**Background**
We run a prosthetics service that fits people who have lost a hand. We build our own trial hands and lend them to patients during supervised fitting. Our present gripper opens and closes as one jaw, so patients twist their shoulder to line it up with things. We need a myoelectric right hand for adults, with fingers and a thumb that move individually.

**Goals**
- The digits adapt to the object and form cylinder, hook, lateral, tripod and pointing grips.
- Every driven joint bends to at least 80° from straight.
- The whole hand closes in 2.5 s or less.
- One fingertip holds 0.6 kg in the closing direction.
- The four fingers together carry 110 N in a hook grip.
- A grip holds without drawing power. With a flat battery, a person can still free an object by pulling a finger open, with no more than 40 N at its tip.
- A straight fingertip takes 20 N pressed backward without lasting harm.
- Our technicians can replace worn parts with hand tools.

**Constraints**
- Volume: 20 hands a year. This is a premium product; function comes before cost.
- Mass: 450 g at most, without battery and socket.
- Length: 225 mm at most from wrist face to longest fingertip. The forearm socket leaves 120 mm of length free behind the wrist face.
- Wrist: the socket fits a 49 mm diameter arc, 8 mm wide, and holds it with four M3 screws, two on each side.
- Supply: the socket's 7.4 V battery gives 22 W at peak. Power, two electrode signals and a serial pair come through one 2 × 4 pin connector at 2.54 mm pitch.
- Environment: indoors, in daily contact with sweat. No rain or washing.

## Design

## What a fingertip asks of a joint
The longest finger measures 95 mm from base axle to tip. A load of 0.6 kg there needs 5.9 N × 0.095 m = 0.56 N·m, or 0.57 with the finger's own weight. The joint must also hold without power, yet yield to a hand. A gear that locks itself does the first and fails the second.

## Choosing how to move eleven joints

| Choice | Alternative | Why it loses | Taken |
|---|---|---|---|
| Drive | Cables from six motors | 62 N per cable on a 9.2 mm lever; self-locking gears can't be pulled open, others draw current to hold | Oil, one pump |
| Medium | Air at 6 bar | 20 ml becomes 140 ml of free air: 27 J, or 11 W over 2.5 s before losses, and a springy grip | Oil |
| Actuator | Piston | 90° on a 9.2 mm lever is 14.5 mm of stroke, in an 11.2 mm gap | Folded bellows |
| Valves | One per joint | 11 at 10 mm pitch take 109 mm; the palm window is 70 mm long | Six, in 59 mm |
| Pump place | In the palm | The unit is 83.5 mm long | Behind the wrist |

Each finger has one valve for its two joints. The thumb has one for its base and one for its two outer joints. Joints on one line share pressure, so they wrap round an object by themselves.

## The bellows joint
All eleven joints are equal. A rubber bellows lies on the hinge's back, its axis 9.2 mm from the axle. A woven sleeve bears the pressure, and thread ties keep the lever. The thrust area is 112 mm².

- At 6 bar: 112 × 0.6 × 9.2 = 620 N·mm. Band, rubber and sleeve take an estimated 0.12 N·m when fully bent, which leaves 0.50.
- At 7.5 bar, where the controller stops the pump: 773 N·mm, which leaves 0.65 N·m.
- At 15 bar, where the valve gives way: 1.55 N·m.

| Axis | Lever to tip, mm | Needed for 0.6 kg, N·m | Available at 6 / 7.5 bar, N·m |
|---|---|---|---|
| Thumb base / middle / end | 94.5 / 73.5 / 45.5 | 0.56 / 0.43 / 0.27 | 0.50 / 0.65 |
| Index base / middle | 95 / 54 | 0.56 / 0.32 | 0.50 / 0.65 |
| Middle base / middle | 93.5 / 52.5 | 0.55 / 0.31 | 0.50 / 0.65 |
| Ring base / middle | 84.5 / 45.5 | 0.50 / 0.27 | 0.50 / 0.65 |
| Little base / middle | 73 / 41 | 0.43 / 0.24 | 0.50 / 0.65 |

There is no reducer; the ratio is hydraulic. Thrust at 15 bar is 168 N. With 16 N from the fingertip square to it, each bronze bush carries 85 N on 3 × 2 mm, or 14 MPa. Pressing a straight tip back with 20 N is harder on them: 1.9 N·m on a stop 3 mm from the axle puts about 660 N on the axle, or 55 MPa, but the joint then stands still. The 2 mm bracket behind the bellows sees 168 N × 5.3 mm / 4.8 mm³ = 185 MPa, which 7075-T6 bears with a factor of 2.7. Suction and an elastic band open the joint. The four fingers also spread passively, against a silicone pad.

## Valves that hold, then let go
Each valve is shut by a spring of 1.43 N on a seat of 0.95 mm², which is 15 bar. The finger's line opens under the seal, so the same valve is the overload relief. To open against 6 bar in the gallery, the coil must beat 1.43 + 0.57 = 2.0 N; I estimate 2.8 N where the seal leaves its seat.

## Pump and power
Two gears of module 0.4, 12 teeth and 6 mm width move 72 mm³ a turn. At an estimated 8,500 rpm that is 10.2 ml/s. At 6 bar the pressure alone asks 0.6 × 72 / 2π = 6.9 mN·m, and about 11.8 with friction; 7.5 bar takes about 14.6. The motor gives about 16.5 at its 2.45 A limit. Oil lubricates the gears and carries no current between the metals. A relief valve in the return opens at 8 bar, and a side branch with foam in it damps ripple.

Peak current: 2.45 A pump + 0.24 A held coils + 0.04 A vibration motor + 0.05 A logic = 2.78 A, or 20.6 W.

## Making twenty a year
Single pieces call for stock sections, milling, turning and simple moulds.

| Pieces | Material | Process and what it asks |
|---|---|---|
| Palm frame | 7075-T6 | Milled from plate, clear-anodised; rounded window corners |
| Finger bars | 7075-T6 | Sawn from one 6 × 4 drawn bar, drilled, clear-anodised |
| Hinge halves, thumb link | 7075-T6 | Milled, black anodised; rounded inner corners |
| Knuckle plate | 7075-T6 | Laser-cut, flat, clear-anodised |
| Thumb post | Stainless 420 | Bent soft, milled, hardened |
| Manifold | 6061-T6 | Milled; straight drillings from open faces; black anodised, with valve chambers and threads masked |
| Pump bodies, end fittings | 6061-T6 | Turned, then milled where not round; clear-anodised, with gear chambers, fits and threads masked |
| Support tube | 6061-T6 | Sawn, clear-anodised; clamped end masked |
| Drive gear | Stainless 420 | Hobbed, hardened, ground |
| Idler gear, bushes | Phosphor bronze | Turned; idler hobbed |
| Axles, pivot screws | Stainless 303 | Turned |
| Pole tubes, plungers | Stainless 430 | Turned from magnetically annealed bar |
| Yokes | Steel DC01 | Laser-cut, bent, nickel-plated |
| Nipples, plugs | Brass C360 | Turned from hexagon, nickel-plated |
| Bellows, valve seals | NBR | Moulded; bellows must stretch off its mandrel |
| Caps, knuckle pad | Silicone | Moulded; caps with a core pin |
| Return bands | Elastic fabric | Formed and sewn |
| Valve springs | Stainless 304 | Coiled from wire |
| Damping foam | Nitrile foam | Laser-cut from sheet |
| Control board | FR4 | Four layers, parts on the underside; lacquered, with its sockets masked |

The frame's 3 × 7 mm rails see an estimated 310 MPa if all four fingers give way together. That is above the yield of 6061-T6 and below that of 7075-T6.

Motor, coils and their sockets, elbows, relief valve, unions, lip seal, sleeves, O-rings and standard screws are bought.

## Hoses and wires across moving joints
Hoses of 2.5 mm run from the manifold to each digit and along the bones; 4 mm hoses join pump, reservoir and manifold. The thumb's hose loops round the valve bank for slack. At 15 bar a hose is pushed off its 2.3 mm barb with 6 N, so every joint hose is wired down. Eight wires lead to the keyed socket connector. The 25 ml reservoir covers the 20 ml that the bellows take.

## Putting it together, and taking it apart
1. Build hinges, bars and bellows into fingers, and bond on the caps.
2. Lay the fingers into the frame from the back; add plate and pivot screws.
3. Screw in the finished valve bank.
4. Clamp the thumb post and support tube in the wrist plate, and tape the pump to the tube.
5. Fit and wire the hoses, fill and bleed.

To change a bellows, undo its band, slacken both ports and cut the ties. It then lifts out to the back, and the hinge stays whole.

To change a valve, cut the lacing, undo the two bank screws and lower the bank. Screw out the elbows whose hoses cross under the board, then undo its two screws and pull it off the coils' pins. Afterwards, fill and bleed.

## Check against the brief

| Target | Verdict |
|---|---|
| Five grips | To be tested |
| Bend 80° | Met: 90° |
| Close in 2.5 s | To be tested; 20 ml / 10.2 ml/s = 2.0 s |
| 0.6 kg at a fingertip | Met by calculation at 7.5 bar: 0.57 of 0.65 N·m. At 6 bar the longer digits fall short |
| Hook, 110 N | To be tested. At 27.5 N a finger, the pull may pass 53 mm from the base axle. With the middle joint at 60° or more, a 30 mm handle in the crook lies within about 35 mm of that axle, so an evenly shared load should hold |
| Hold without power | Met: springs keep the valves shut up to 15 bar, and the pump fills a grip to 7.5 at most |
| Open by hand, 40 N | To be tested: 30 N by calculation on the little finger with its middle joint at 90°, if pulled slowly, as the oil must leave back through the pump |
| 20 N backward | To be tested; the stop should stay elastic to about 23 N |
| Hand tools | Partly missed: bellows, pump, valves and whole fingers come off with hand tools. The board that covers the valves plugs onto their coils' pins, as soldered pins would ask for an iron; its twelve sockets are sunk flush, since the coils stand only 0.1 mm off it. Caps, bars and bushes are bonded, so a worn one means a new finger, unless a cap can be cut off and a new one glued on, which has to be tried. For bars and bushes I ask the buyer: will a spare finger do? |
| 450 g | Met: design mass 353 g; my estimate with full reservoir is nearer 385 g, to be weighed |
| 225 mm hand length | Met: 204 mm |
| 120 mm behind the wrist | Met: 106 mm |
| Wrist, connector | Met: 49 mm arc, 8 mm wide, with four M3 holes, two on each side; 2 × 4 pins at 2.54 mm |
| 22 W | Met: 20.6 W |
| Sweat | To be tested. Frame, bars, hinges, manifold, knuckle plate, end fittings, pump bodies and support tube are anodised, as salt pits bare aluminium. The yokes are nickel-plated, as blackened steel would rust; the screws are stainless or plated, and the open board is lacquered |
| Cost | Not costed |

**Trade-offs I accept.** Empty joints rest at 16°, not straight. No sensor reads joint angles. Board and hoses are open, which suits indoor trials only. Hoses and reservoir reach wider than the 49 mm wrist, the reservoir by about 13 mm on one side, so the socket must bulge there. That stays open until the buyer tells me whether it can; if not, the reservoir needs another shape and the hoses a closer path. In a full fist, the index and ring fingers must swing aside so that the caps don't wedge. An unevenly loaded hook makes one finger yield before the others. The other three keep the load only if they share it almost evenly, at 110 N / 3 × 35 mm = 1.28 N·m each, against 27.5 N × 53 mm = 1.46 N·m where they yield; hung off centre, it may slip off the hand. That has to be tested with a weight hung off centre; if it slips, the valves need stiffer springs, which make a finger harder to pull open and ask more of the coils. A third stiffer is the limit, as the little finger's 30 N then become the 40 N allowed.

## Before this hand lifts a bag or meets sweat
The off-centre hook test and the sweat test hold up the first loan to a patient; the trial with the caps doesn't. Until these are done, the model that follows has neither stiffer valve springs nor caps that can be changed.

design.py (build123d, millimetres) builds the pieces and their assembly, and ends with product, the parts list, where each made piece names the folder of its shop programs. Its other words: bodies: what moves as one, the first standing still; joins: how the copies of a body hold; joints: a tree, each at 0 in the pose drawn; stops: copies that meet at the end of a range; couples: gears, screws, belts and cables; springs: their two ends; cables: drawn only; order: each copy with the way it comes from, and how far; show: about six seconds of the product at work; stands: false if it is held, hung or bolted down; mounted: what a wall, door or bench holds; slings: cloth or cord fast to two bodies; bends: pressed aside as the other moves; carries: the load of its use; yearly: how many are made in a year; spec: the ratings, loads, sizes and flows of such a product; drives: what moves each axis; tools: tool points with their payload; tolerances: datums, sizes and fits that matter, by piece. Part 1 of 3:

FILE: design.py
"""A gear pump behind the wrist feeds six valves in the palm. Each valve fills the bellows of one digit
which lie on the backs of eleven equal hinges; suction and elastic bands open the hand again.
The liquid is a clear synthetic oil of 10 mm2/s with a corrosion inhibitor, filled in through a 10 um filter. It oils the pump and carries no current between the metals."""
import math
from collections import defaultdict, namedtuple

from build123d import *


# Joint module. Each half has its origin on the axle, x along its link and z toward the palm's side.
REST, FLEXION = 16, 90  # bend of the empty joint; whole travel from straight
LEVER = 9.2  # from the axle to the bellows' axis
WORKING_BAR, RELIEF_BAR, HOLDING_BAR = 6, 8, 15  # the pump's rating, its relief valve, and what a shut valve holds before its finger gives way
BELLOWS_D, BELLOWS_L, FOLDS, FOLD_T, RUBBER_T, SLEEVE_T = 12, 11.2, 5, 2, 0.8, 0.2
NECK_D, NECK_SHIFT, FOLD_ROOT = 8.6, 0.2, 0.28  # the necks lie toward the hinge, so the folds are deepest on the back
CUFF_D = NECK_D - 2 * RUBBER_T
FITTING_T, FITTING_LAND, FITTING_GROOVE_D, FITTING_SEAT_D, FITTING_EDGE = 1.7, 0.4, 10.6, 11, 0.3  # its back is bevelled to clear the root of the bracket
HUB_D, HUB_L, BEAD_D, BEAD_T, KEY_W, KEY_L, KEY_H, KEY_PLAY = 7.2, 0.7, 8.4, 0.4, 4.2, 5.4, 1.9, 0.1
SLEEVE_BORE, TIE_D, THREAD_D, LACING_D, KNOT_D, KNOT_T, BINDING_T = 12.5, 11.8, 0.3, 0.9, 2.4, 0.6, 0.5
THRUST_AREA = math.pi * ((SLEEVE_BORE + TIE_D - 2 * SLEEVE_T) / 4) ** 2  # filled, the folds swell out against the sleeve, and the necks as far as the ties let them
KNUCKLE_R, HINGE_W, HINGE_TOP, NOSE_PLAY = 2.85, 8, 3.3, 0.05  # slim, so that the bellows lies close on the hinge
STOP_Z, HEEL_L, SLOT_W, SLOT_END, SLOT_R, TONGUE_W = 1.6, 3.5, 4.6, 4.6, 1.25, 3.95  # the tongue's heel meets the fork's ledge at STOP_Z
EYE_R, HEEL_ANGLE = 2.4, 35  # round the tongue's eye, and down from it to the heel
LEDGE_AT, TONGUE_END = EYE_R + NOSE_PLAY, HINGE_TOP + NOSE_PLAY
EYE_SLOPE, HEEL_R, RAMP_AT, RAMP_ANGLE, BLEND = 7.5, 3, 3.9, 60, 1.7  # the tongue's back, and the step up to its socket
AXLE_D, AXLE_SEAT, AXLE_BORE, AXLE_MOUTH = 3, 2.99, 1.2, 0.3  # the press leaves 190 MPa in the tongue's eye
BUSH_BORE, BUSH_D, BUSH_SEAT, BUSH_FLANGE, BUSH_FLANGE_T, BUSH_LEAD = 3.03, 4, 4.03, 5.2, 0.3, 0.15  # bonded, so the bore keeps its size
BRACKET_T, BRACKET_END, BRACKET_FILLET = 2, 11.9, 1.05  # 100 MPa at the root at 8 bar, 190 at 15
HALF_BEVEL = 0.8  # on the edges that the band is drawn over
SHOULDER = BELLOWS_L / 2 + FITTING_T
HALF_END = SHOULDER + BRACKET_T
SLOT_FLOOR, SLOT_CORNER = (KEY_L + KEY_PLAY) / 2 - LEVER, 1.59  # of the bracket's slot
BONE_W, BONE_H, BONE_EDGE, LEAD_IN = 6, 4, 0.8, 0.3  # drawn flat bar with round edges
SEAT, ROOF_END, ROOF_R, SOCKET_PLAY = 4.2, 6, 0.8, 0.08  # a bar bottoms at SEAT; the socket's mouth slopes from ROOF_END down to the bracket
PIN_D, PIN_AT, FLAT_ROOT = 1, 5.9, 0.38  # the cross pin through socket and bar; the round root of a milled end
PORT, PORT_DRILL, PORT_PITCH = 3, 2.5, 0.5  # M3 fluid ports; nipples and plugs are made tight with thread sealant
Nipple = namedtuple("Nipple", "thread flats collar barb neck length bore")
NIPPLE, PUMP_NIPPLE = Nipple(4.8, 5.5, 1.2, 2.3, 1.8, 3.4, 1.1), Nipple(3.9, 4, 4.5, 3.3, 2.7, 4, 1.5)  # the pump's hexagons stand clear of their spot faces
BARB_NECK, BARB_LAND, WIRE_GAUGE, WIRE_TURNS, WIRE_BITE = 1.85, 0.2, 0.3, 5, 0.1  # each hose under pressure is wired down behind a square barb
RELIEF_W, RELIEF_D = 0.9, 2.3  # undercut of an M3 thread
BAND_T, BAND_WINDOW, BAND_EYE, BAND_SLACK = 0.6, 10.6, 6.3, 0.7  # off the joint, the band has BAND_SLACK of its length
BAND_FULL = 4  # 2 would be an ellipse; rows are height, half length, half width, and how far it swells to a lobe over each end fitting
BAND_ROWS = [(4.7, 4.6, 3.3, 0), (4.1, 6.2, 4.5, 0), (2.3, 7.5, 5.1, 0), (0, 9.2, 5.4, 0), (-3, 10.8, 5.8, 0.2), (-6, 11.3, 6.5, 0.5), (-9, 11.7, 6.8, 0.7),
             (-12, 12, 6, 1), (-14.5, 11.7, 4.4, 1.2), (-16.2, 10.6, 3.1, 1), (-17, 9.1, 2.4, 0.7)]
BAND_NOTCH_D, BAND_NOTCH_Z = 19, -14.3  # between the two lobes it is cut away, and frames the bellows' ribbed back

# Palm frame: the wrist face is x = 0.
FRAME_TOP, FRAME_T, FRAME_L, RAIL_W = 35, 7, 90, 3
FRAME_LOW = FRAME_TOP - FRAME_T
WRIST_T, WRIST_R, WRIST_Z, WRIST_FAR, WRIST_NEAR = 8, 24.5, 25.5, 21.4, -22.3
FAR_ANGLE, NEAR_ANGLE, KNEE_Y, KNEE_R, HEEL_X = 8, 13.5, 7, 15, -58.5
WINDOW_FRONT, WINDOW_STEP, WINDOW_HEEL = -78, [(-77.5, 8), (-74, -1), (-70.5, -1.5)], -47
ROD_D, ROD_SEAT, POST_AT, SUPPORT_AT, SUPPORT_END, SUPPORT_WALL = 6, 6.03, (1, 38), (9, 40), 84, 1
POST_X, POST_STUB, POST_BEND, POST_TILT, POST_FLATS_L = -32, 4, 8, 40, 7.5
POST_SCREW_L, DIMPLE_D, DIMPLE_PILOT, DIMPLE_DEPTH = 8, 2.8, 1.2, 1.6
SET_SPOT_D, SET_SPOT_Z = 4, 47.3  # spot face for the support tube's set screw, on the arch's slope
SOCKET_HOLE_ANGLE, SOCKET_HOLE_Z, SOCKET_HOLE_DEPTH = 48, 31, 5  # four radial M3 holes for the forearm socket
RAIL_BEVEL, RAIL_BEVEL_END, COUNTERSINK = 0.7, -12, 0.3
PIVOT_D, PIVOT_SHANK, PIVOT_BORE, PIVOT_HEAD, PIVOT_HEAD_T, PIVOT_WELL, PIVOT_WELL_DEPTH = 3.5, 3.47, 3.53, 4.8, 1.2, 5, 1.8
PIVOT_THREAD, PIVOT_CLEAR, PIVOT_L, PIVOT_RELIEF, PIVOT_SLOT, PIVOT_SLOT_DEPTH, PIVOT_EDGE = 2.5, 2.7, 11.4, 0.9, 0.8, 0.6, 0.2
PIVOT_NUT_H = 3.5  # DIN 985; two full turns of the screw stand out of it
PIVOT_PLAIN = FRAME_T - PIVOT_WELL_DEPTH  # the lock nut clamps the plate against this shoulder, so the root stays free
ROOT_TAIL, ROOT_POCKET_R, ROOT_POCKET_DEPTH = 3.5, 4.8, 4.1
ROOT_Z = FRAME_LOW + ROOT_POCKET_DEPTH / 2
PLATE_T, PLATE_HOLE, PLATE_SCREWS = 1.52, 3.2, [(-85, 15), (-78.5, -3.5), (-67, -18)]
PLATE_OUTLINE = [(-89.5, 28), (-89.5, 7), (-61, -32), (-53.5, -26), (-76.5, 3), (-79.5, 10), (-79.5, 28)]
PAD_H, PAD_LOW, PAD_SWELL, PAD_SQUEEZE = 7.4, 2.2, 0.25, 0.1  # a lump is higher as it stands further out
PAD_ROWS = [2, 4.8, 4.4, 3.4, 3.8, 4.2, 3.6, 3.6, 3.8, 4, 5.6, 6.8, 6.6, 5.4, 3.8, 3.2, 3.4, 4.6, 5.6, 5.2, 4, 3.6, 4, 5.4, 6.4, 5.8,
            3]  # how far it stands out, at even steps from the index to the heel: a lump beside each root, and a scallop round it

# Digits. A cap's rows are x, y, z and size; its last row is the tip.
Finger = namedtuple("Finger", "pivot fan root bone spread")
FINGERS = {"index": Finger((-84.5, 23), 6.5, "Long root", "Long bone", (-14, 15)),
           "middle": Finger((-82.5, 5.5), -3.5, "Root", "Long bone", (-4, 4)),
           "ring": Finger((-70, -10.5), -10.5, "Root", "Ring bone", (-2, 8)),
           "little": Finger((-60, -24.5), -18, "Root", "Little bone", (-15, 2))}
FIST_BEND = 60  # bent so far at its base, the index or ring finger can swing on past its neighbour, so that the caps don't wedge in a fist
SPAN = {"Long root": 24, "Root": 21, "Long bone": 41, "Ring bone": 39, "Little bone": 32, "Thumb bone": 28}
THUMB_LEG, THUMB_LINK, STEM_END, CAP_AT = 26.5, 21, 32, 11
CAP_ROWS = {"index": [(13, 0, -3.2, 17.4), (20, 0.2, -3.7, 18.2), (27, 0.7, -3.7, 19.2), (34, 1.5, -4, 19.6), (41, 2.7, -5.3, 18.2), (54, 5.5, -8, 0)],
            "middle": [(CAP_AT, 0, 1.2, 16.6), (17, 0, 2, 18.2), (24, 0, 2.7, 19), (31, 0, 4, 18.2), (38, 0, 5.5, 17), (52.5, 0, 4.8, 0)],
            "ring": [(CAP_AT, 0, -2.4, 16.8), (16, 0, -2.9, 17.8), (22, 0, -3.4, 17.6), (28, 0, -3, 17.6), (34, 0, -3.3, 16.6), (45.5, 0, -5, 0)],
            "little": [(CAP_AT, 0, -4.1, 18.2), (15, 0, -3.8, 18), (19.5, 0, -3.8, 16.4), (24, 0, -3.2, 15.4), (31, 0, -2.3, 14), (41, 0, -2.9, 0)],
            "thumb": [(CAP_AT, 0, -2.6, 19.8), (17, 0, -3.1, 20.2), (23.5, 0, -2.1, 19), (30.5, 0, -1.2, 16.6), (37, 0, -2.7, 14.6), (45.5, 0, -6, 0)]}
CAP_OVAL, CAP_BLUNT = 0.04, 0.8  # how much wider than round a cap is; under 1, its dome is fuller than an egg's
SENSOR_D, SENSOR_T, SENSOR_AT, SENSOR_TAIL = 4.8, 0.5, 28, 3
CRIMP_AT, CRIMP_L, LEAD_END = 14, 5, 10.6  # the sensor's lead is crimped to its tail inside the cap

# Valve bank: origin under the manifold's middle, x along the row of valves.
VALVES = ["index", "middle", "thumb base", "ring", "little", "thumb"]
VALVE_PITCH, MANIFOLD_L, MANIFOLD_H, MANIFOLD_NEAR, MANIFOLD_FAR = 10, 59, 10.5, -6, 8
BODY_D, BODY_H, BODY_BLEND, MANIFOLD_BEVEL = 9, 4.2, 1.25, 1.2  # under its flank the manifold is cut back to a round body for each valve
VALVE_X = [(k - (len(VALVES) - 1) / 2) * VALVE_PITCH for k in range(len(VALVES))]
BANK_ALONG, BANK_DROP, BANK_SPACER, BANK_SCREW_X, BANK_SCREW_Z = 40, 0.3, 7.5, 20, 7.3
GALLERY_Y, GALLERY_Z, GALLERY_D, GALLERY_THREAD, GALLERY_PITCH, GALLERY_TAP = -2.8, 7.3, 3.3, 4, 0.7, 5.1
FEED_D, FEED_AT, ORIFICE_D, OUTLET_Z, OUTLET_D, PORT_TAP, PORT_DEPTH = 1.2, (0.7, -1.4), 0.9, 5.8, 1.2, 3.8, 4.6
# The fine thread is short, but its three turns hold 3 kN, and the hollow nose only 2.
CHAMBER_D, CHAMBER_DEPTH, VALVE_THREAD, VALVE_PITCH_FINE, VALVE_TAP, VALVE_NOSE = 4.5, 4.2, 5, 0.5, 3.45, 2.7
LAND_D, MOAT_D, MOAT_DEPTH = 1.1, 4.3, 0.3  # the raised seat round the orifice
VALVE_RING, VALVE_GLAND_D, VALVE_GLAND_DEPTH = (5, 1), 7, 0.75
TUBE_D, TUBE_BORE, TUBE_WAIST, TUBE_FLANGE_D, TUBE_FLANGE, CORE_Z, WAIST_L = 5, 3.7, 4.32, 8, 1.2, -6.5, 1.3
TUBE_SLOT, TUBE_SLOT_DEPTH = 0.8, 0.8  # for a screwdriver, tightened to 0.3 N m; the free end stays round, as all the flux passes it
CORE_TAP, CORE_DEPTH, NOSE_RELIEF, TUBE_CLEAR = 3.9, 4.5, 4.4, TUBE_D + 0.1
PLUNGER_D, LIFT, SEAT_D, SEAT_T, SEAT_SQUEEZE = 3.62, 0.35, 2, 1, 0.1  # the seal, 60 Shore, is vulcanised into the plunger
SPRING_D, SPRING_WIRE, SPRING_COILS, SPRING_FREE = 1.6, 0.22, 12, 6.55  # 1.43 N shut, which is HOLDING_BAR on the land
SPRING_BORE, SPRING_POCKET = 1.7, 4
PLUNGER_NOSE_D, PLUNGER_NOSE_L, VENT_D, VENT_CROSS_D, VENT_AT = 3, 3.2, 1, 0.8, 8  # the oil behind the plunger leaves through it
YOKE_T, YOKE_W, YOKE_BACK, YOKE_GAP, YOKE_R = 1.52, 9, 6, 9.6, 1.3  # thick enough for the plunger's flux and the waist's
COIL_D, COIL_CHEEK, COIL_PIN_X, COIL_PIN_Y, COIL_PIN_D = 9.8, 0.7, 2, -5.6, 0.6
JACKET_OUT, JACKET_FROM, JACKET_GAP = 0.6, 2.5, 0.1  # the coil's moulded jacket runs on over both legs of the yoke and the valve's body
YOKE_TOP = -TUBE_FLANGE
TUBE_END = YOKE_TOP - YOKE_T - YOKE_GAP
YOKE_LOW = TUBE_END - YOKE_T
SMALL_SCREW, SMALL_DRILL, SMALL_CLEAR, SMALL_TAP, SMALL_DEPTH = 2, 1.6, 2.2, 4.1, 4.8  # M2
SPACER_D, BOARD_SPACER = 4, 2
BOARD_FRONT, BOARD_REAR, BOARD_NEAR, BOARD_FAR, BOARD_T, BOARD_R, BOARD_PIN_HOLE = -46, 39, -7.5, 8.5, 1.2, 1, 1.4
COIL_SOCKET_D, COIL_SOCKET_L = 1.3, 3  # sunk flush into the board, as the coils stand only JACKET_GAP off it
BOARD_Z = YOKE_LOW - BOARD_SPACER - BOARD_T
ELBOW_WALL, ELBOW_L, ELBOW_COLLAR, WASHER_T = 1, 4, 0.3, 0.5
VIBRATOR_D, VIBRATOR_T, VIBRATOR_X, VIBRATOR_PADS = 8, 2.7, -36, [(-30, 4.8), (-30, 6.8)]
ELBOW_TURNS = [145, 125, 90, 90, 115, 100]
CORD_D, CORD_SLANT = 0.5, 7  # the lacing between the first two valves
RIBBON_SOCKET, PUMP_SOCKET, SENSOR_SOCKET, SERIAL_SOCKET = BOARD_REAR, 17, -19, 0

# Pump: z along its axis from the wrist face, y toward the idler.
PUMP_D, PUMP_Y, PUMP_ROLL = 21, 11, 8
PUMP_Z = SUPPORT_AT[1] - math.sqrt(((PUMP_D + ROD_D) / 2) ** 2 - (PUMP_Y - SUPPORT_AT[0]) ** 2)
SILENCER_AT, HOUSING_AT, BLOCK_AT, MOTOR_AT, MOTOR_END = 0.5, 29, 47, 57, 84
SILENCER_BORE, SILENCER_FLOOR, FOAM_D, FOAM_T = 17, 1.5, 9, 15
NOSE_THREAD, NOSE_PITCH, NOSE_DRILL, NOSE_L, NOSE_RING, NOSE_GLAND_D, NOSE_GLAND_L = 10, 0.75, 9.2, 5.5, (9, 1), 10.6, 1.5
BRANCH_AT, BRANCH_END = (-1.8, 1.8), 33.3  # from the pressure duct into the silencer
PRESSURE_PORT, SUCTION_PORT, PUMP_PORT_FACE, PUMP_SPOT_D, PUMP_PORT_TAP = (4.4, 32.5), (3.6, 52), 8.4, 4.8, 4.7
MODULE, TEETH, PRESSURE_ANGLE, BACKLASH, GEAR_W, GEAR_PLAY = 0.4, 12, 25, 0.04, 6, 0.03  # 72 mm3 a turn
CHAMBER_BAND = 0.012  # plus or minus, on the depth of the gears' chambers
GEAR_D, GEAR_SPAN = MODULE * (TEETH + 2), MODULE * TEETH
KIDNEY_L, KIDNEY_W, KIDNEY_Y, DUCT_D, DUCT_X, DUCT_Y = 9, 3.2, 2.8, 2.4, 3.1, 3.1
PUMP_RING, PUMP_GROOVE_W, PUMP_GROOVE_DEPTH = (11.5, 1), 1.3, 0.75
PUMP_SCREW_X, PUMP_SCREW_CLEAR, PUMP_SCREW_WELL, PUMP_SCREW_SEAT = 7.8, 1.8, 3.2, 43.5
JOURNAL_D, PUMP_BORE, PUMP_BUSH_D, PUMP_BUSH_SEAT, PUMP_BUSH_L = 2.48, 2.53, 3.52, 3.5, 3  # the press closes the bore by 0.02
BUSH_SINK, BUSH_LEDGE, BUSH_RELIEF_D = 0.05, 0.6, 2.7  # each bush bottoms on a ledge, just under its running face
IDLER_PIN_D, IDLER_PIN_SEAT, IDLER_PIN_L, IDLER_PIN_AT, DOWEL_L, DOWEL_Y = 2.5, 2.48, 14, 36, 6, -7.5
SHAFT_D, TANG_T, TANG_L, TANG_AT, TANG_SLOT, TANG_PLAY = 2, 0.7, 2, 51.8, 0.8, 0.2
SEAL_D, SEAL_T, PILOT_T = 6, 2, 0.8
COUPLING_D = 5.2  # this room opens into the suction port, so that the lip seal bears no pressure
SEAL_SEAT = SEAL_T + PILOT_T + 0.1
ARMATURE_D, ARMATURE_L, ARMATURE_AT = 13, 18, 62
TAPE_T, TAPES = 0.4, {"Front tape": (9.5, 30), "Middle tape": (35, 49.5), "Rear tape": (54.5, 76.5)}
TAPE_LAP, TAPE_LAP_T, RAIL_TAPE = (115, 150), 0.2, (11, 72)  # the last turn's end lies over this arc of the pump

# Hoses, leads and what hangs on them.
HOSE_D, MAIN_D, HOSE_GAP, WIRE_D, RIBBON_WIRES = 2.5, 4, 0.1, 1.1, 4  # polyurethane hose, 1.6 and 2.5 in the bore
SERIAL_WIRE_D, SERIAL_PITCH = 0.8, 1  # the thickest wire that the serial port's plug takes, and its pitch
CROSS_AT, CROSS_ARM, UNION_D, FEED_UNION_L, FILL_UNION_L = (SUCTION_PORT[1], -15, 33), 6, 9, 33, 23
UNION_SOCKET, UNION_BORE = 9, 2.6  # a hose goes in as far as the stop
FEED_UNION_AT, FILL_UNION_X = (-4, -22.8, 22.5), 63
RELIEF_AT, RELIEF_TURN, RELIEF_RISE, RELIEF_BODY = (7, -14, 25.5), -6, 16, (6, 12)  # in the return hose
BAG_FOIL, BAG_SPOUT_D, BAG_SPOUT_BORE, BAG_SPOUT_L = 0.3, 3.2, 1.8, 10  # holds 25 ml; the eleven bellows take 18 from straight to bent, and 2 to swell
BAG_SPOUT_AT, BAG_SPOUT_TURN, BAG_SPOUT_RISE = (5.5, -8.5, 10.5), -42, 18
BAG_ROWS = [(1.5, -11.5, 25, 10.5, 1.8), (5, -12.6, 27, 10.5, 6), (12, -12, 27, 10, 9.4), (22, -11.4, 29, 10, 10.2), (33, -9.8, 28, 9, 7.6), (44, -8.6, 30, 9, 10.2),
            (54, -7, 30, 8.5, 10), (63, -5, 28, 7.5, 7.4), (73, -4.6, 31, 6.5, 9.6), (84, -4, 31, 5.2, 10.2), (94, -5, 30, 4.6, 8.6), (102, -4, 29, 4.4, 5.2),
            (106, -2.5, 28, 4.4, 1.8)]
PLUG_AT, PLUG_TURN, PLUG_L, PLUG_SLEEVE_L, PLUG_PITCH, PLUG_PIN, PLUG_PIN_L = (70, -10), -12, 13, 5.5, 2.54, 0.64, 6
PLUG_RIB, PLUG_BACK, PLUG_WALL_L, PLUG_PLAY = 1, 0.6, 7.4, 0.1  # the key, under the plug

FROM_X = (Align.MIN, Align.CENTER, Align.CENTER)
UP = (Align.CENTER, Align.CENTER, Align.MIN)
DOWN = (Align.CENTER, Align.CENTER, Align.MAX)
CUT = Mode.SUBTRACT


def tan(angle):
    return math.tan(math.radians(angle))


def far_edge(x, inset=0):
    return x, WRIST_FAR - x * tan(FAR_ANGLE) - inset / math.cos(math.radians(FAR_ANGLE))


def near_edge(x, inset=0):
    return x, WRIST_NEAR + x * tan(NEAR_ANGLE) + inset / math.cos(math.radians(NEAR_ANGLE))


def side(turn):
    """From the middle of a joint at rest to its far (0) or near (180) half."""
    return Rot(0, 0, turn) * Rot(0, -REST / 2, 0)


def root_place(finger):
    return Pos(*finger.pivot, ROOT_Z) * Rot(0, 0, 180 - finger.fan)


FAR_RAIL = Pos(0, WRIST_FAR, FRAME_TOP) * Rot(0, 0, -FAR_ANGLE)
BANK = FAR_RAIL * Pos(-BANK_ALONG, -RAIL_W - BANK_SPACER - MANIFOLD_FAR, -BANK_DROP - MANIFOLD_H)
POST = Pos(POST_X, *POST_AT) * Rot(POST_TILT, 0, 0)
PUMP = Pos(0, PUMP_Y, PUMP_Z) * Rot(-PUMP_ROLL, 0, 0) * Plane.YZ.location


def turned(points):
    """A solid of revolution about z through (radius, z) points."""
    with BuildPart() as part:
        with BuildSketch(Plane.XZ):
            with BuildLine():
                Polyline(*points, close=True)
            make_face()
        revolve(axis=Axis.Z)
    return part.part


def drilled(d, depth, thread=0, tapped=0):
    """A blind hole down from z = 0 with the drill's point, and its thread at the major diameter."""
    mouth = [(thread / 2, 0), (thread / 2, -tapped), (d / 2, -tapped)] if thread else [(d / 2, 0)]
    return turned([(0, 0), *mouth, (d / 2, -depth), (0, -depth - d / 2 / tan(59))])


def make_tube(d, bore, length):
    with BuildPart() as part:
        Cylinder(d / 2, length, align=UP)
        if bore:
            Hole(bore / 2)
    return part.part


# ---------------------------------------------------------------- joint module

def rounded_polygon(corners):
    """An outline through (x, y, radius) corners."""
    with BuildSketch() as outline:
        with BuildLine():
            Polyline(*[corner[:2] for corner in corners], close=True)
        make_face()
        for x, y, radius in corners:
            if radius:
                fillet(outline.vertices().sort_by_distance((x, y, 0))[0], radius)
    return outline.sketch


def half_profile(fork, root=BRACKET_FILLET):
    """Side view of a hinge half: its bracket, its nose round the axle, and the sloping mouth of its socket."""
    if fork:
        nose = [(-KNUCKLE_R, -KNUCKLE_R, KNUCKLE_R), (-KNUCKLE_R, HINGE_TOP, KNUCKLE_R)]
    else:
        brow = -EYE_R * tan(HEEL_ANGLE / 2)
        nose = [(TONGUE_END, -KNUCKLE_R, 0), (-HEEL_L, (TONGUE_END + HEEL_L) * tan(EYE_SLOPE) - KNUCKLE_R, HEEL_R), (-HEEL_L, STOP_Z, 0),
                (brow - (EYE_R - STOP_Z) / tan(HEEL_ANGLE), STOP_Z, BLEND), (brow, EYE_R, EYE_R),
                (RAMP_AT, EYE_R, BLEND), (RAMP_AT + (HINGE_TOP - EYE_R) / tan(RAMP_ANGLE), HINGE_TOP, 0)]
    return rounded_polygon([(HALF_END, -KNUCKLE_R, 0), (HALF_END, -BRACKET_END, 0), (SHOULDER, -BRACKET_END, 0), (SHOULDER, -KNUCKLE_R, root), *nose, (ROOF_END, HINGE_TOP, ROOF_R)])


def key_slot():
    """The bracket is open to the back. Slacken its two ports, and a bellows lifts out with them and their hose."""
    with BuildSketch() as slot, Locations((0, SLOT_FLOOR)):
        RectangleRounded(KEY_W + KEY_PLAY, BRACKET_END, SLOT_CORNER, align=(Align.CENTER, Align.MAX))
    return slot.sketch


def heel_pocket():
    """Room under the fork's ledge for the tongue's heel to swing."""
    with BuildSketch() as pocket:
        RectangleRounded(SLOT_END, SLOT_W, SLOT_R, align=(Align.MIN, Align.CENTER))
    return pocket.sketch


def bar_section(play=0):
    with BuildSketch() as section:
        RectangleRounded(BONE_W + play, BONE_H + play, BONE_EDGE + play / 2)
    return section.sketch


def hinge_half(fork):
    """What fork and tongue share. A bar is bonded into the socket with epoxy and pinned. It bears on the socket's floor and roof, 3.4 apart:
    220 N at a grip and 480 when the finger gives way, which is 37 and 80 MPa in the side walls."""
    with BuildPart() as half:
        with BuildSketch(Plane.XZ):
            add(half_profile(fork))
        extrude(amount=HINGE_W / 2, both=True)
        for edge in (Pos(0, 0, HINGE_TOP), Pos(HALF_END, 0, 0) * Rot(0, 90, 0)):
            with Locations([edge * Pos(0, way * HINGE_W / 2, 0) * Rot(45, 0, 0) for way in (1, -1)]):
                Box(3 * BRACKET_END, HALF_BEVEL * math.sqrt(2), HALF_BEVEL * math.sqrt(2), mode=CUT)
        with BuildSketch(Plane.YZ.offset(SEAT)):
            add(bar_section(SOCKET_PLAY))
        extrude(amount=HALF_END, mode=CUT)
        with BuildSketch(Plane.YZ.offset(SHOULDER - LEAD_IN)):
            add(key_slot())
        extrude(amount=BRACKET_T + 2 * LEAD_IN, mode=CUT)
        for x, d in ((0, BUSH_SEAT if fork else AXLE_SEAT), (PIN_AT, PIN_D)):
            with Locations(Pos(x, 0, 0) * Rot(90, 0, 0)):
                Hole(d / 2)
    return half.part


def make_hinge_fork():
    """Its two bushes stand 6 apart: the thumb's pinch, 0.9 N m across its base, bears on them with 25 MPa."""
    with BuildPart() as fork:
        add(hinge_half(fork=True))
        with Locations((LEDGE_AT, 0, 0)):
            Box(HINGE_W, SLOT_W, HINGE_W, align=(Align.MAX, Align.CENTER, Align.CENTER), mode=CUT)
        with BuildSketch(Plane.XY.offset(STOP_Z)):
            add(heel_pocket())
        extrude(amount=-HINGE_W, mode=CUT)
    return fork.part


def make_hinge_tongue():
    """Its square heel, inside the fork and away from the bellows, is the stop of the straight joint."""
    with BuildPart() as tongue:
        add(hinge_half(fork=False))
        with Locations((TONGUE_END, 0, 0)), GridLocations(0, TONGUE_W + HINGE_W, 1, 2):
            Box(HINGE_W, HINGE_W, HINGE_W, align=(Align.MAX, Align.CENTER, Align.CENTER), mode=CUT)
    return tongue.part


BUSH_L = (HINGE_W - SLOT_W) / 2


def make_bush():
    """Its flange lies inside the fork and takes the side thrust."""
    with BuildPart() as bush:
        Cylinder(BUSH_D / 2, BUSH_L, align=UP)
        chamfer(bush.edges().sort_by(Axis.Z)[-1], BUSH_LEAD)
        Cylinder(BUSH_FLANGE / 2, BUSH_FLANGE_T, align=DOWN)
        Hole(BUSH_BORE / 2)
    return bush.part


def make_axle():
    """Hollow, for the bellows' ties."""
    with BuildPart() as axle:
        Cylinder(AXLE_D / 2, HINGE_W)
        chamfer(axle.edges().filter_by(GeomType.CIRCLE), BUSH_LEAD)
        Hole(AXLE_BORE / 2)
        chamfer(axle.edges().filter_by(GeomType.CIRCLE).sort_by(SortBy.RADIUS)[:2], AXLE_MOUTH)
    return axle.part


FITTING_L = FITTING_T + HUB_L + BEAD_T


def make_end_fitting():
    """The rubber's end wall is buttoned over the bead and glued to the face, and the pressure holds it on both; the key sits in the bracket."""
    rim, groove = BELLOWS_D / 2, FITTING_GROOVE_D / 2
    with BuildPart() as fitting:
        add(turned([(0, 0), (FITTING_SEAT_D / 2, 0), (rim, FITTING_EDGE), (rim, FITTING_LAND), (groove, FITTING_LAND), (groove, FITTING_T - FITTING_LAND),
                    (rim, FITTING_T - FITTING_LAND), (rim, FITTING_T), (HUB_D / 2, FITTING_T), (HUB_D / 2, FITTING_T + HUB_L), (BEAD_D / 2, FITTING_T + HUB_L),
                    (BEAD_D / 2, FITTING_L), (0, FITTING_L)]))
        with BuildSketch():
            SlotOverall(KEY_L, KEY_W)
        extrude(amount=-KEY_H)
        Hole(PORT / 2)
    return fitting.part


END_FOLD = Pos((BELLOWS_L - FOLD_T) / 2, 0, -LEVER)
FAN, FAN_R = Pos(0, 0, BELLOWS_L / 2 / math.sin(math.radians(REST / 2))), LEVER + BELLOWS_L / 2 / tan(REST / 2)


def fold_place(k):
    """The middle of a fold of the empty bellows, which lies on the knuckle, counted from 0; the necks lie halfway between."""
    share = k / (FOLDS - 1) - 0.5
    return FAN * Rot(0, REST * share, 0) * Pos(FOLD_T * share, 0, -FAN_R)


def fold(grow, cuff=()):
    """One round fold about x, grown by so much; a cuff's corners take the place of its +x flank."""
    r, crest = FOLD_T / 2 + grow, (BELLOWS_D - FOLD_T) / 2
    with BuildPart() as disc:
        with BuildSketch():
            with BuildLine():
                if cuff:
                    RadiusArc((-r, crest), (0, crest + r), r)
                    Polyline((0, crest + r), *cuff, (cuff[-1][0], 0), (-r, 0), (-r, crest))
                else:
                    ThreePointArc((-r, crest), (0, crest + r), (r, crest))
                    Polyline((r, crest), (r, 0), (-r, 0), (-r, crest))
            make_face()
        revolve(axis=Axis.X)
    return disc.part


def folded(grow, cuff=()):
    """Five folds on a neck, with round roots, fanned between the two fittings of a joint at rest."""
    span, neck = REST - 2 * math.degrees(FOLD_T / 2 / FAN_R), NECK_D / 2 + grow
    with BuildPart() as stack:
        with BuildSketch(FAN * Rot(0, span / 2, 0) * Pos(0, 0, NECK_SHIFT - FAN_R) * Plane.YZ.location):
            Circle(neck)
        revolve(axis=Axis(FAN.position, (0, -1, 0)), revolution_arc=span)
        with Locations([fold_place(k) for k in range(1, FOLDS - 1)]):
            add(fold(grow))
        with Locations([side(turn) * END_FOLD for turn in (0, 180)]):
            add(fold(grow, cuff))
        fillet(stack.edges().filter_by(lambda edge: abs(edge.length - math.tau * neck) < 0.3), FOLD_ROOT - grow)
    return stack.part


def bellows_room(reach=FOLD_T):
    """The inside, with the hole in each end wall running on by reach."""
    with BuildPart() as room:
        add(folded(-RUBBER_T))
        with Locations([side(turn) * END_FOLD * Pos(0.1, 0, 0) * Rot(0, 90, 0) for turn in (0, 180)]):
            Cylinder(CUFF_D / 2, reach, align=UP)
    return room.part


def make_bellows():
    """Necks and ends stretch by 49 % to come off the mandrel. Filled, a neck's bore swells by 47 %, and the back of the fully bent joint by 37 %."""
    with BuildPart() as bellows:
        add(folded(0))
        add(bellows_room(), mode=CUT)
    return bellows.part


def sleeve_cuff(grow, beyond):
    """Over the fitting's inner land, down into its groove and up the far flank."""
    near, far, rim, groove = FOLD_T / 2 + FITTING_LAND + grow, FOLD_T / 2 + FITTING_T - FITTING_LAND - grow, BELLOWS_D / 2 + grow, FITTING_GROOVE_D / 2 + grow
    top = BELLOWS_D / 2 + beyond
    return [(near, rim), (near, groove), (far, groove), (far, top), (FOLD_T / 2 + FITTING_T - FITTING_LAND + beyond, top)]


def make_sleeve():
    """Woven tube that bears the pressure. Its weft, 18 hoops of 440 dtex polyester to the cm, breaks at 55 N/mm: HOLDING_BAR asks 9.4, a grip 4.7.
    It is gathered into every fold, and its warp stretches by a third more over the back of the fully bent joint."""
    with BuildPart() as sleeve:
        add(folded(SLEEVE_T, sleeve_cuff(SLEEVE_T, 0)))
        add(folded(0.01, sleeve_cuff(0.01, 0.1)), mode=CUT)
    return sleeve.part


def make_binding():
    """Turns of thread that bind the sleeve into a fitting's groove."""
    root = FITTING_GROOVE_D + 2 * SLEEVE_T
    return make_tube(root + 2 * BINDING_T, root, FITTING_T - 2 * (FITTING_LAND + SLEEVE_T))


def make_fold_ties():
    """One thread, laced through the axle and round each neck, and knotted over a gauge of TIE_D that stands at LEVER. The filled bellows leans out against it,
    and so keeps its lever and lifts off the knuckle."""
    r, knot = BELLOWS_D / 2 - THREAD_D, (HINGE_W + KNOT_T) / 2
    with BuildPart() as ties:
        with Locations(Rot(90, 0, 0)):
            Cylinder(LACING_D / 2, HINGE_W)
        with GridLocations(0, 2 * knot, 1, 2), Locations(Rot(90, 0, 0)):
            Cylinder(KNOT_D / 2, KNOT_T)
        for k in range(FOLDS - 1):
            neck = fold_place(k + 0.5)
            loop = [(neck * Pos(0, r * math.cos(math.radians(angle)), -r * math.sin(math.radians(angle)))).position for angle in range(0, 181, 30)]
            legs = [(neck * Pos(0, way * (r - 0.4), BELLOWS_D / 3)).position for way in (1, -1)]
            ends = [Vector(leg.X, 0, leg.Z).normalized() * (KNOT_D - THREAD_D) / 2 + Vector(0, way * knot, 0) for leg, way in zip(legs, (1, -1))]
            with BuildLine() as way_round:
                Spline(ends[0], legs[0], *loop, legs[1], ends[1])
            with BuildSketch(way_round.line ^ 0):
                Circle(THREAD_D / 2)
            sweep()
    return ties.part


def band_outline(half_length, half_width, pucker):
    spots = []
    for angle in range(0, 360, 15):
        along, across = (math.copysign(abs(v) ** (2 / BAND_FULL), v) for v in (math.cos(math.radians(angle)), math.sin(math.radians(angle))))
        spots.append((half_length * along, (half_width + pucker * math.sin(0.75 * math.pi * along) ** 4) * across))
    return spots


def band_body(rows):
    with BuildPart() as body:
        for z, *sizes in rows:
            with BuildSketch(Plane.XY.offset(z)):
                with BuildLine():
                    Spline(*band_outline(*sizes), periodic=True)
                make_face()
        loft()
    return body.part


def band_room():
    """The crown lies BAND_T lower, and where a wall slopes, its row moves in further."""
    rows = []
    for before, (z, a, b, p), after in zip(BAND_ROWS[1:], BAND_ROWS[2:], [*BAND_ROWS[3:], BAND_ROWS[-1]]):
        along, across = (BAND_T * math.hypot(1, (after[k] - before[k]) / (after[0] - before[0])) for k in (1, 2))
        rows.append((z, a - along, b - across, p))
    crown = [(z - BAND_T * drop, a - BAND_T * inset, b - BAND_T * inset, p) for (z, a, b, p), drop, inset in zip(BAND_ROWS, (1, 0.7), (0.2, 0.7))]
    z, a, b, p = rows.pop()
    return band_body([*crown, *rows, (z - 0.2, a - 0.3, b - 0.2, p)])


BAND_REACH = 13
BAND_HOLES = [*[(side(turn) * Pos(BAND_REACH, 0, z) * Rot(0, 90, 0), d, BAND_REACH - end) for d, z, end in ((BAND_WINDOW, 0, ROOF_END - 1), (BAND_EYE, -LEVER, HALF_END - 0.5)) for turn in (0, 180)],
              (Pos(0, -BAND_REACH, BAND_NOTCH_Z - BAND_NOTCH_D / 2) * Rot(90, 0, 0), BAND_NOTCH_D, 2 * BAND_REACH)]  # place, size, depth


def make_return_band():
    """Light stretch knit that wraps the hinge and hooks over the hexagons of both ports. Both its sides are sewn to the sleeve's cloth at every fold, level with the
    bellows' axis, so it bows out with the bellows and keeps a lever of 9 or more. Each side is 30 long straight and 44 fully bent; together they pull
    with 2.7 N and 6.8 N: 0.025 N m, rising to 0.065."""
    with BuildPart() as band:
        add(band_body(BAND_ROWS))
        add(band_room(), mode=CUT)
        for place, d, depth in BAND_HOLES:
            with Locations(place):
                add(drilled(d, depth), mode=CUT)
    return band.part


def barb_profile(size, start):
    """A neck for the wire, a square back that bites into the hose, and a cone to push it on."""
    back = start + BARB_NECK
    return [(size.neck / 2, start), (size.neck / 2, back), (size.barb / 2, back), (size.barb / 2, back + BARB_LAND), (size.neck / 2 - 0.1, start + size.length)]


def make_hose_binding(hose):
    """It squeezes the hose onto the neck and leaves it only part of its wall to pass the barb: about 30 N of pull, where HOLDING_BAR pushes with 6."""
    return make_tube(hose - WIRE_BITE + 2 * WIRE_GAUGE, hose - WIRE_BITE, WIRE_TURNS * WIRE_GAUGE)


def make_port_plug(size=NIPPLE):
    """A hexagon, as a spanner reaches it from the back where the finger's cap bars a key; the fitting's key holds against it."""
    with BuildPart() as plug:
        with BuildSketch():
            RegularPolygon(size.flats / 2, 6, major_radius=False)
        extrude(amount=size.collar)
        add(turned([(0, -size.thread), (PORT / 2 - LEAD_IN, -size.thread), (PORT / 2, LEAD_IN - size.thread), (PORT / 2, -RELIEF_W),
                    (RELIEF_D / 2, -RELIEF_W), (RELIEF_D / 2, 0), (0, 0)]))
    return plug.part


def make_nipple(size=NIPPLE):
    with BuildPart() as nipple:
        add(make_port_plug(size))
        add(turned([(0, size.collar), *barb_profile(size, size.collar), (0, size.collar + size.length)]))
        Hole(size.bore / 2)
    return nipple.part


def make_pump_nipple():
    return make_nipple(PUMP_NIPPLE)


# ---------------------------------------------------------------- links and caps

def fork_place(name):
    """Where the next joint's fork lies on a link. A root has its origin on its pivot, the others on the axle of the tongue that they are set in."""
    if name == "Thumb link":
        return Pos(THUMB_LINK, 0, 0) * Rot(-90, 0, 0) * Rot(0, 0, 180)
    return Pos(SPAN[name], 0, 0) * Rot(0, 0, 180)


def bar_sizes(name):
    """Where a bar starts and ends, and where its cross pins lie."""
    in_tongue, in_fork = name not in (finger.root for finger in FINGERS.values()), name in SPAN
    pins = [*([PIN_AT] if in_tongue else []), *([SPAN[name] - PIN_AT] if in_fork else [])]
    return SEAT if in_tongue else -ROOT_TAIL, SPAN[name] - SEAT if in_fork else STEM_END, pins


def plain_bar(name):
    """Roots, bones and stems are lengths of one flat bar. At the index's root, the worst place, it bears 56 MPa at a grip and 120 when the finger gives way."""
    start, end, pins = bar_sizes(name)
    with BuildPart() as bar:
        with BuildSketch(Plane.YZ.offset(start)):
            add(bar_section())
        extrude(amount=end - start)
        chamfer(bar.faces().filter_by(Plane.YZ).edges(), LEAD_IN)
        with Locations([Pos(x, 0, 0) * Rot(90, 0, 0) for x in pins]):
            Hole(PIN_D / 2)
    return bar.part


def make_root(name="Root"):
    with BuildPart() as root:
        add(plain_bar(name))
        Hole(PIVOT_BORE / 2)
    return root.part


def make_long_root():
    return make_root("Long root")


def make_long_bone():
    return plain_bar("Long bone")


def make_ring_bone():
    return plain_bar("Ring bone")


def make_little_bone():
    return plain_bar("Little bone")


def make_thumb_bone():
    return plain_bar("Thumb bone")


def make_stem():
    return plain_bar("Stem")


LINK_ENDS, LINK_SHOULDER = [Location(), fork_place("Thumb link")], HALF_END + FLAT_ROOT


def flats(length):
    """What is milled off to leave an end BONE_H thick, with round roots: from x = SEAT on for so long."""
    with BuildPart() as waste:
        with BuildSketch(Plane.XZ), Locations((SEAT + length, 0)), GridLocations(0, BONE_H + BONE_W, 1, 2):
            RectangleRounded(length + 1, BONE_W, FLAT_ROOT, align=(Align.MAX, Align.CENTER))
        extrude(amount=BONE_W, both=True)
    return waste.part


def make_thumb_link():
    """A square bar whose two flat ends stand square to each other.."""
    with BuildPart() as link:
        with BuildSketch(Plane.YZ.offset(SEAT)):
            RectangleRounded(BONE_W, BONE_W, BONE_EDGE)
        extrude(amount=THUMB_LINK - 2 * SEAT)
        for end in LINK_ENDS:
            with Locations(end):
                add(flats(LINK_SHOULDER - SEAT), mode=CUT)
            with BuildSketch(Plane(end * Pos(SEAT, 0, 0) * Plane.YZ.location)):
                Rectangle(2 * BONE_W, 2 * BONE_W)
                add(bar_section(), mode=CUT)
            extrude(amount=HALF_END - SEAT, mode=CUT)
            with Locations(end * Pos(PIN_AT, 0, 0) * Rot(90, 0, 0)):
                Hole(PIN_D / 2)
        ends = link.faces().sort_by(Axis.X)
        chamfer(ends[0].edges() + ends[-1].edges(), LEAD_IN)
    return link.part


def make_force_sensor():
    """Film, tail, crimped joint and the start of its lead. It is stuck to the stem before the finished cap goes on."""
    with BuildPart() as sensor:
        with BuildSketch(Plane.XY.offset(BONE_H / 2)):
            with Locations((SENSOR_AT, 0)):
                Circle(SENSOR_D / 2)
                Rectangle(SENSOR_AT - CRIMP_AT, SENSOR_TAIL, align=(Align.MAX, Align.CENTER))
        extrude(amount=SENSOR_T)
        with Locations((CRIMP_AT, 0, (BONE_H + WIRE_D) / 2)):
            Box(CRIMP_L, SENSOR_TAIL, WIRE_D, align=FROM_X)
            Box(CRIMP_AT - LEAD_END, 2 * WIRE_D, WIRE_D, align=(Align.MAX, Align.CENTER, Align.CENTER))
    return sensor.part


def cap_sections(digit):
    """A cap's rows, closed by a dome."""
    *rows, tip = CAP_ROWS[digit]
    last = rows[-1]
    for angle in (20, 40, 58, 72, 82, 88):
        along = math.sin(math.radians(angle))
        rows.append((*(a + (b - a) * along for a, b in zip(last[:3], tip)), last[3] * math.cos(math.radians(angle)) ** CAP_BLUNT))
    return rows


def cap_body(digit):
    with BuildPart() as body:
        for x, y, z, size in cap_sections(digit):
            with BuildSketch(Plane.YZ.offset(x)), Locations((y, z)):
                Ellipse(size / 2 * (1 + CAP_OVAL), size / 2 * (1 - CAP_OVAL))
        loft()
    return body.part


def cap_room(digit, start=HALF_END):
    """The pocket for the stem; the thumb's has a way for the sensor and its crimp."""
    with BuildPart() as room:
        with BuildSketch(Plane.YZ.offset(start)):
            add(bar_section())
        extrude(amount=STEM_END - start)
        if digit == "thumb":
            for end, width, height in ((SENSOR_AT + SENSOR_D / 2, SENSOR_D, SENSOR_T), (CRIMP_AT + CRIMP_L, SENSOR_TAIL, WIRE_D)):
                with Locations((start, 0, BONE_H / 2)):
                    Box(end - start, width, 2 * height, align=FROM_X)
    return room.part


def finger_cap(digit):
    """Moulded apart, and bonded onto the primed stem with silicone that cures at room temperature."""
    with BuildPart() as cap:
        add(cap_body(digit))
        add(cap_room(digit), mode=CUT)
    return cap.part


def make_index_cap():
    return finger_cap("index")


def make_middle_cap():
    return finger_cap("middle")


def make_ring_cap():
    return finger_cap("ring")


def make_little_cap():
    return finger_cap("little")


def make_thumb_cap():
    return finger_cap("thumb")


# ---------------------------------------------------------------- palm

def frame_outline():
    return rounded_polygon([(*far_edge(0), 0), (*far_edge(-FRAME_L), 4), (-FRAME_L, KNEE_Y, KNEE_R), (*near_edge(HEEL_X), 1), (*near_edge(0), 0)])


def frame_window():
    return rounded_polygon([(*far_edge(-WRIST_T, RAIL_W), 2.5), (*far_edge(WINDOW_FRONT, RAIL_W), 4), *[(*corner, 2.5) for corner in WINDOW_STEP],
                            (*near_edge(WINDOW_HEEL, RAIL_W), 6), (*near_edge(-WRIST_T, RAIL_W), 2.5)])

def root_pocket(finger):
    """Room for a finger's root to spread."""
    with BuildSketch() as pocket:
        with Locations(finger.pivot):
            Circle(ROOT_POCKET_R)
            for angle in (finger.spread[0], sum(finger.spread) / 2, finger.spread[1]):
                Rectangle(2 * ROOT_POCKET_R + ROOT_TAIL, BONE_W + 0.04, rotation=180 - finger.fan - angle, align=(Align.MIN, Align.CENTER))
    return pocket.sketch


def arch_top(y):
    return WRIST_Z + math.sqrt(WRIST_R ** 2 - y ** 2)


SOCKET_HOLES = [*[Pos(-WRIST_T / 2, 0, WRIST_Z) * Rot(way * SOCKET_HOLE_ANGLE, 0, 0) * Pos(0, 0, WRIST_R) for way in (1, -1)],
                Pos(*near_edge(-WRIST_T / 2), SOCKET_HOLE_Z) * Rot(0, 0, NEAR_ANGLE) * Rot(90, 0, 0),
                Pos(*far_edge(-WRIST_T / 2), SOCKET_HOLE_Z) * Rot(0, 0, -FAR_ANGLE) * Rot(-90, 0, 0)]
BANK_SCREWS = [BANK * Pos(x, MANIFOLD_FAR + BANK_SPACER + RAIL_W, BANK_SCREW_Z) * Rot(-90, 0, 0) for x in (-BANK_SCREW_X, BANK_SCREW_X)]


def make_palm_frame():
    with BuildPart() as frame:
        with BuildSketch(Plane.YZ):
            with Locations((0, WRIST_Z)):
                Circle(WRIST_R)
            split(bisect_by=Plane.XZ.offset(-FRAME_TOP), keep=Keep.BOTTOM)
        extrude(amount=-WRIST_T)
        with Locations((0, 0, FRAME_LOW)):
            Box(2 * FRAME_L, FRAME_L, FRAME_T, align=UP)
        extrude(frame_outline(), amount=2 * FRAME_TOP, dir=(0, 0, 1), mode=Mode.INTERSECT)
        extrude(frame_window(), amount=FRAME_TOP, dir=(0, 0, 1), mode=CUT)
        for finger in FINGERS.values():
            extrude(root_pocket(finger), amount=FRAME_LOW + ROOT_POCKET_DEPTH, mode=CUT)
            with Locations((*finger.pivot, FRAME_TOP)):
                CounterBoreHole(PIVOT_D / 2, PIVOT_WELL / 2, PIVOT_WELL_DEPTH)
        with Locations([(*spot, FRAME_TOP) for spot in PLATE_SCREWS]):
            Hole(PORT / 2)
        for y, z in (POST_AT, SUPPORT_AT):
            with Locations(Pos(0, y, z) * Rot(0, 90, 0)):
                Hole(ROD_SEAT / 2, WRIST_T + 1)
            with Locations((-WRIST_T / 2, y, z)):
                Cylinder(PORT / 2, WRIST_R, align=UP, mode=CUT)
        with Locations((-WRIST_T / 2, SUPPORT_AT[0], SET_SPOT_Z)):
            Cylinder(SET_SPOT_D / 2, WRIST_R, align=UP, mode=CUT)
        with Locations(SOCKET_HOLES):
            add(drilled(PORT_DRILL, SOCKET_HOLE_DEPTH + 1, PORT, SOCKET_HOLE_DEPTH), mode=CUT)
        with Locations(BANK_SCREWS):
            Hole(SMALL_CLEAR / 2, RAIL_W + 1)
        for spots, d in (([finger.pivot for finger in FINGERS.values()], PIVOT_WELL), (PLATE_SCREWS, PORT)):
            with Locations([(*spot, FRAME_TOP) for spot in spots]):
                Cone(0, d / 2 + COUNTERSINK, d / 2 + COUNTERSINK, align=DOWN, mode=CUT)
        with Locations(Pos(*near_edge(RAIL_BEVEL_END), FRAME_TOP) * Rot(0, 0, NEAR_ANGLE) * Rot(45, 0, 0)):
            Box(FRAME_L, RAIL_BEVEL * math.sqrt(2), RAIL_BEVEL * math.sqrt(2), align=(Align.MAX, Align.CENTER, Align.CENTER), mode=CUT)
        with Locations((*near_edge(RAIL_BEVEL_END), FRAME_TOP)):
            Cone(0, RAIL_BEVEL, RAIL_BEVEL, align=DOWN, mode=CUT)
    return frame.part


def plate_outline():
    with BuildSketch() as outline:
        add(rounded_polygon([(*corner, 2) for corner in PLATE_OUTLINE]))
        with Locations([finger.pivot for finger in FINGERS.values()]):
            Circle(PIVOT_CLEAR / 2, mode=CUT)
        with Locations(PLATE_SCREWS):
            Circle(PLATE_HOLE / 2, mode=CUT)
    return outline.sketch


def make_knuckle_plate():
    """Closes the root pockets from the back of the hand.."""
    with BuildPart() as plate:
        extrude(plate_outline(), amount=PLATE_T, dir=(0, 0, 1))
    return plate.part


def pad_notches():
    with BuildPart() as notches, Locations([root_place(finger) * Pos(0, 0, BONE_H / 2) for finger in FINGERS.values()]):
        Box(2 * PAD_H, BONE_W - 2 * PAD_SQUEEZE, PAD_H, align=(Align.MIN, Align.CENTER, Align.MAX))
    return notches.part


def make_knuckle_pad():
    """Soft edge of the palm; it holds the finger roots in their fan and lets them spread."""
    with BuildLine(Plane.XY.offset(FRAME_LOW + FRAME_T / 2)) as front:
        FilletPolyline(far_edge(-FRAME_L, 2), (-FRAME_L, KNEE_Y), near_edge(HEEL_X), radius=KNEE_R)
    path = front.wire()
    with BuildPart() as pad:
        for k, proud in enumerate(PAD_ROWS):
            share = k / (len(PAD_ROWS) - 1)
            with BuildSketch(Plane(path @ share, x_dir=(path % share).rotate(Axis.Z, 90), z_dir=path % share)):
                Circle(proud)
                scale(by=(1, PAD_LOW / proud + PAD_SWELL, 1))
        loft()
        extrude(frame_outline(), amount=2 * FRAME_TOP, dir=(0, 0, 1), mode=CUT)
        add(pad_notches(), mode=CUT)
    return pad.part


def make_pivot_screw():
    with BuildPart() as screw:
        r, relief = PIVOT_THREAD / 2, PIVOT_THREAD / 2 - LEAD_IN
        add(turned([(0, PIVOT_HEAD_T), (PIVOT_HEAD / 2 - PIVOT_EDGE, PIVOT_HEAD_T), (PIVOT_HEAD / 2, PIVOT_HEAD_T - PIVOT_EDGE), (PIVOT_HEAD / 2, 0), (PIVOT_SHANK / 2, 0),
                    (PIVOT_SHANK / 2, -PIVOT_PLAIN), (relief, -PIVOT_PLAIN), (relief, -PIVOT_PLAIN - PIVOT_RELIEF), (r, -PIVOT_PLAIN - PIVOT_RELIEF),
                    (r, LEAD_IN - PIVOT_L), (relief, -PIVOT_L), (0, -PIVOT_L)]))
        with Locations((0, 0, PIVOT_HEAD_T)):
            Box(PIVOT_HEAD, PIVOT_SLOT, PIVOT_SLOT_DEPTH, align=DOWN, mode=CUT)
    return screw.part


POST_FORK = Pos(0, THUMB_LEG, 0) * Rot(0, 0, -90)
POST_TIP = THUMB_LEG - SEAT
DIMPLE = Rot(-POST_TILT, 0, 0) * Pos(-WRIST_T / 2 - POST_X, 0, ROD_D / 2)


def make_thumb_post():
    """Bent in its xy plane about the origin; the dimple for the set screw sets the thumb's tilt. Its flat end is set into the thumb's first fork like a bar."""
    with BuildPart() as post:
        with BuildLine():
            FilletPolyline((POST_STUB - POST_X, 0), (0, 0), (0, POST_TIP), radius=POST_BEND)
        with BuildSketch(Plane.YZ.offset(POST_STUB - POST_X)):
            Circle(ROD_D / 2)
        sweep()
        with Locations(POST_FORK):
            add(flats(POST_FLATS_L), mode=CUT)
        chamfer(post.faces().sort_by(Axis.Y)[-1].edges(), LEAD_IN)
        with Locations(POST_FORK * Pos(PIN_AT, 0, 0) * Rot(90, 0, 0)):
            Hole(PIN_D / 2, ROD_D)
        with Locations(DIMPLE):
            add(drilled(DIMPLE_PILOT, DIMPLE_DEPTH), mode=CUT)
            Cone(0, DIMPLE_D / 2, DIMPLE_D / 2, align=DOWN, mode=CUT)
    return post.part


def make_support_tube():
    return make_tube(ROD_D, ROD_D - 2 * SUPPORT_WALL, SUPPORT_END + WRIST_T)


def make_rail_tape():
    """Keeps the hoses from chafing on the far rail."""
    with BuildPart() as tape:
        with BuildSketch(Plane.YZ.offset(-RAIL_TAPE[0])):
            with Locations((0, TAPE_T)):
                Rectangle(RAIL_W + TAPE_T, FRAME_T + TAPE_T, align=Align.MAX)
            Rectangle(RAIL_W, FRAME_T, align=Align.MAX, mode=CUT)
        extrude(amount=RAIL_TAPE[0] - RAIL_TAPE[1])
        with Locations([FAR_RAIL.inverse() * screw for screw in BANK_SCREWS]):
            Hole(SPACER_D / 2 + 0.1)
    return tape.part


# ---------------------------------------------------------------- valve bank

FEEDS = [(x - math.copysign(FEED_AT[0], x), FEED_AT[1]) for x in VALVE_X]


def valve_bodies():
    """The manifold's outline below its flank: a round body for each valve, with a round valley between."""
    r, half = BODY_D / 2, MANIFOLD_L / 2
    deep = math.sqrt((r + BODY_BLEND) ** 2 - (VALVE_PITCH / 2) ** 2)
    x, y = (size * r / (r + BODY_BLEND) for size in (VALVE_PITCH / 2, -deep))
    with BuildSketch() as outline:
        with BuildLine():
            for at in VALVE_X:
                ThreePointArc((at - x, y) if at > VALVE_X[0] else (-half, 0), (at, -r), (at + x, y) if at < VALVE_X[-1] else (half, 0))
            for at in VALVE_X[:-1]:
                ThreePointArc((at + x, y), (at + VALVE_PITCH / 2, BODY_BLEND - deep), (at + VALVE_PITCH - x, y))
            Polyline((half, 0), (half, MANIFOLD_FAR), (-half, MANIFOLD_FAR), (-half, 0))
        make_face()
    return outline.sketch


def make_manifold():
    """One gallery from end to end feeds each valve's chamber. The finger's line opens under the seal, so above HOLDING_BAR it lifts the plunger:
    an overloaded finger gives way."""
    with BuildPart() as manifold:
        with Locations((0, MANIFOLD_NEAR, BODY_H)):
            Box(MANIFOLD_L, MANIFOLD_FAR - MANIFOLD_NEAR, MANIFOLD_H - BODY_H, align=(Align.CENTER, Align.MIN, Align.MIN))
        chamfer(manifold.edges().filter_by(Axis.X).group_by(Axis.Z)[-1].sort_by(Axis.Y)[0], MANIFOLD_BEVEL)
        extrude(valve_bodies(), amount=BODY_H, dir=(0, 0, 1))
        with Locations([Pos(way * MANIFOLD_L / 2, GALLERY_Y, GALLERY_Z) * Rot(0, way * 90, 0) for way in (-1, 1)]):
            add(drilled(GALLERY_D, MANIFOLD_L / 2 + 0.3, GALLERY_THREAD, GALLERY_TAP), mode=CUT)
        with Locations([(x, 0, 0) for x in VALVE_X]):
            for d, depth in ((VALVE_GLAND_D, VALVE_GLAND_DEPTH), (VALVE_THREAD, VALVE_TAP), (CHAMBER_D, CHAMBER_DEPTH), (ORIFICE_D, OUTLET_Z)):
                Cylinder(d / 2, depth, align=UP, mode=CUT)
        with Locations([Pos(*feed, CHAMBER_DEPTH) * Rot(180, 0, 0) for feed in FEEDS]):
            add(drilled(FEED_D, GALLERY_Z - CHAMBER_DEPTH), mode=CUT)
        with Locations([(x, 0, CHAMBER_DEPTH) for x in VALVE_X]):
            add(make_tube(MOAT_D, LAND_D, MOAT_DEPTH), mode=CUT)
        with Locations([Pos(x, MANIFOLD_FAR, OUTLET_Z) * Rot(-90, 0, 0) for x in VALVE_X]):
            add(drilled(PORT_DRILL, PORT_DEPTH, PORT, PORT_TAP), mode=CUT)
            add(drilled(OUTLET_D, MANIFOLD_FAR), mode=CUT)
        with Locations([Pos(x, MANIFOLD_FAR, BANK_SCREW_Z) * Rot(-90, 0, 0) for x in (-BANK_SCREW_X, BANK_SCREW_X)]):
            add(drilled(SMALL_DRILL, SMALL_DEPTH, SMALL_SCREW, SMALL_TAP), mode=CUT)
    return manifold.part
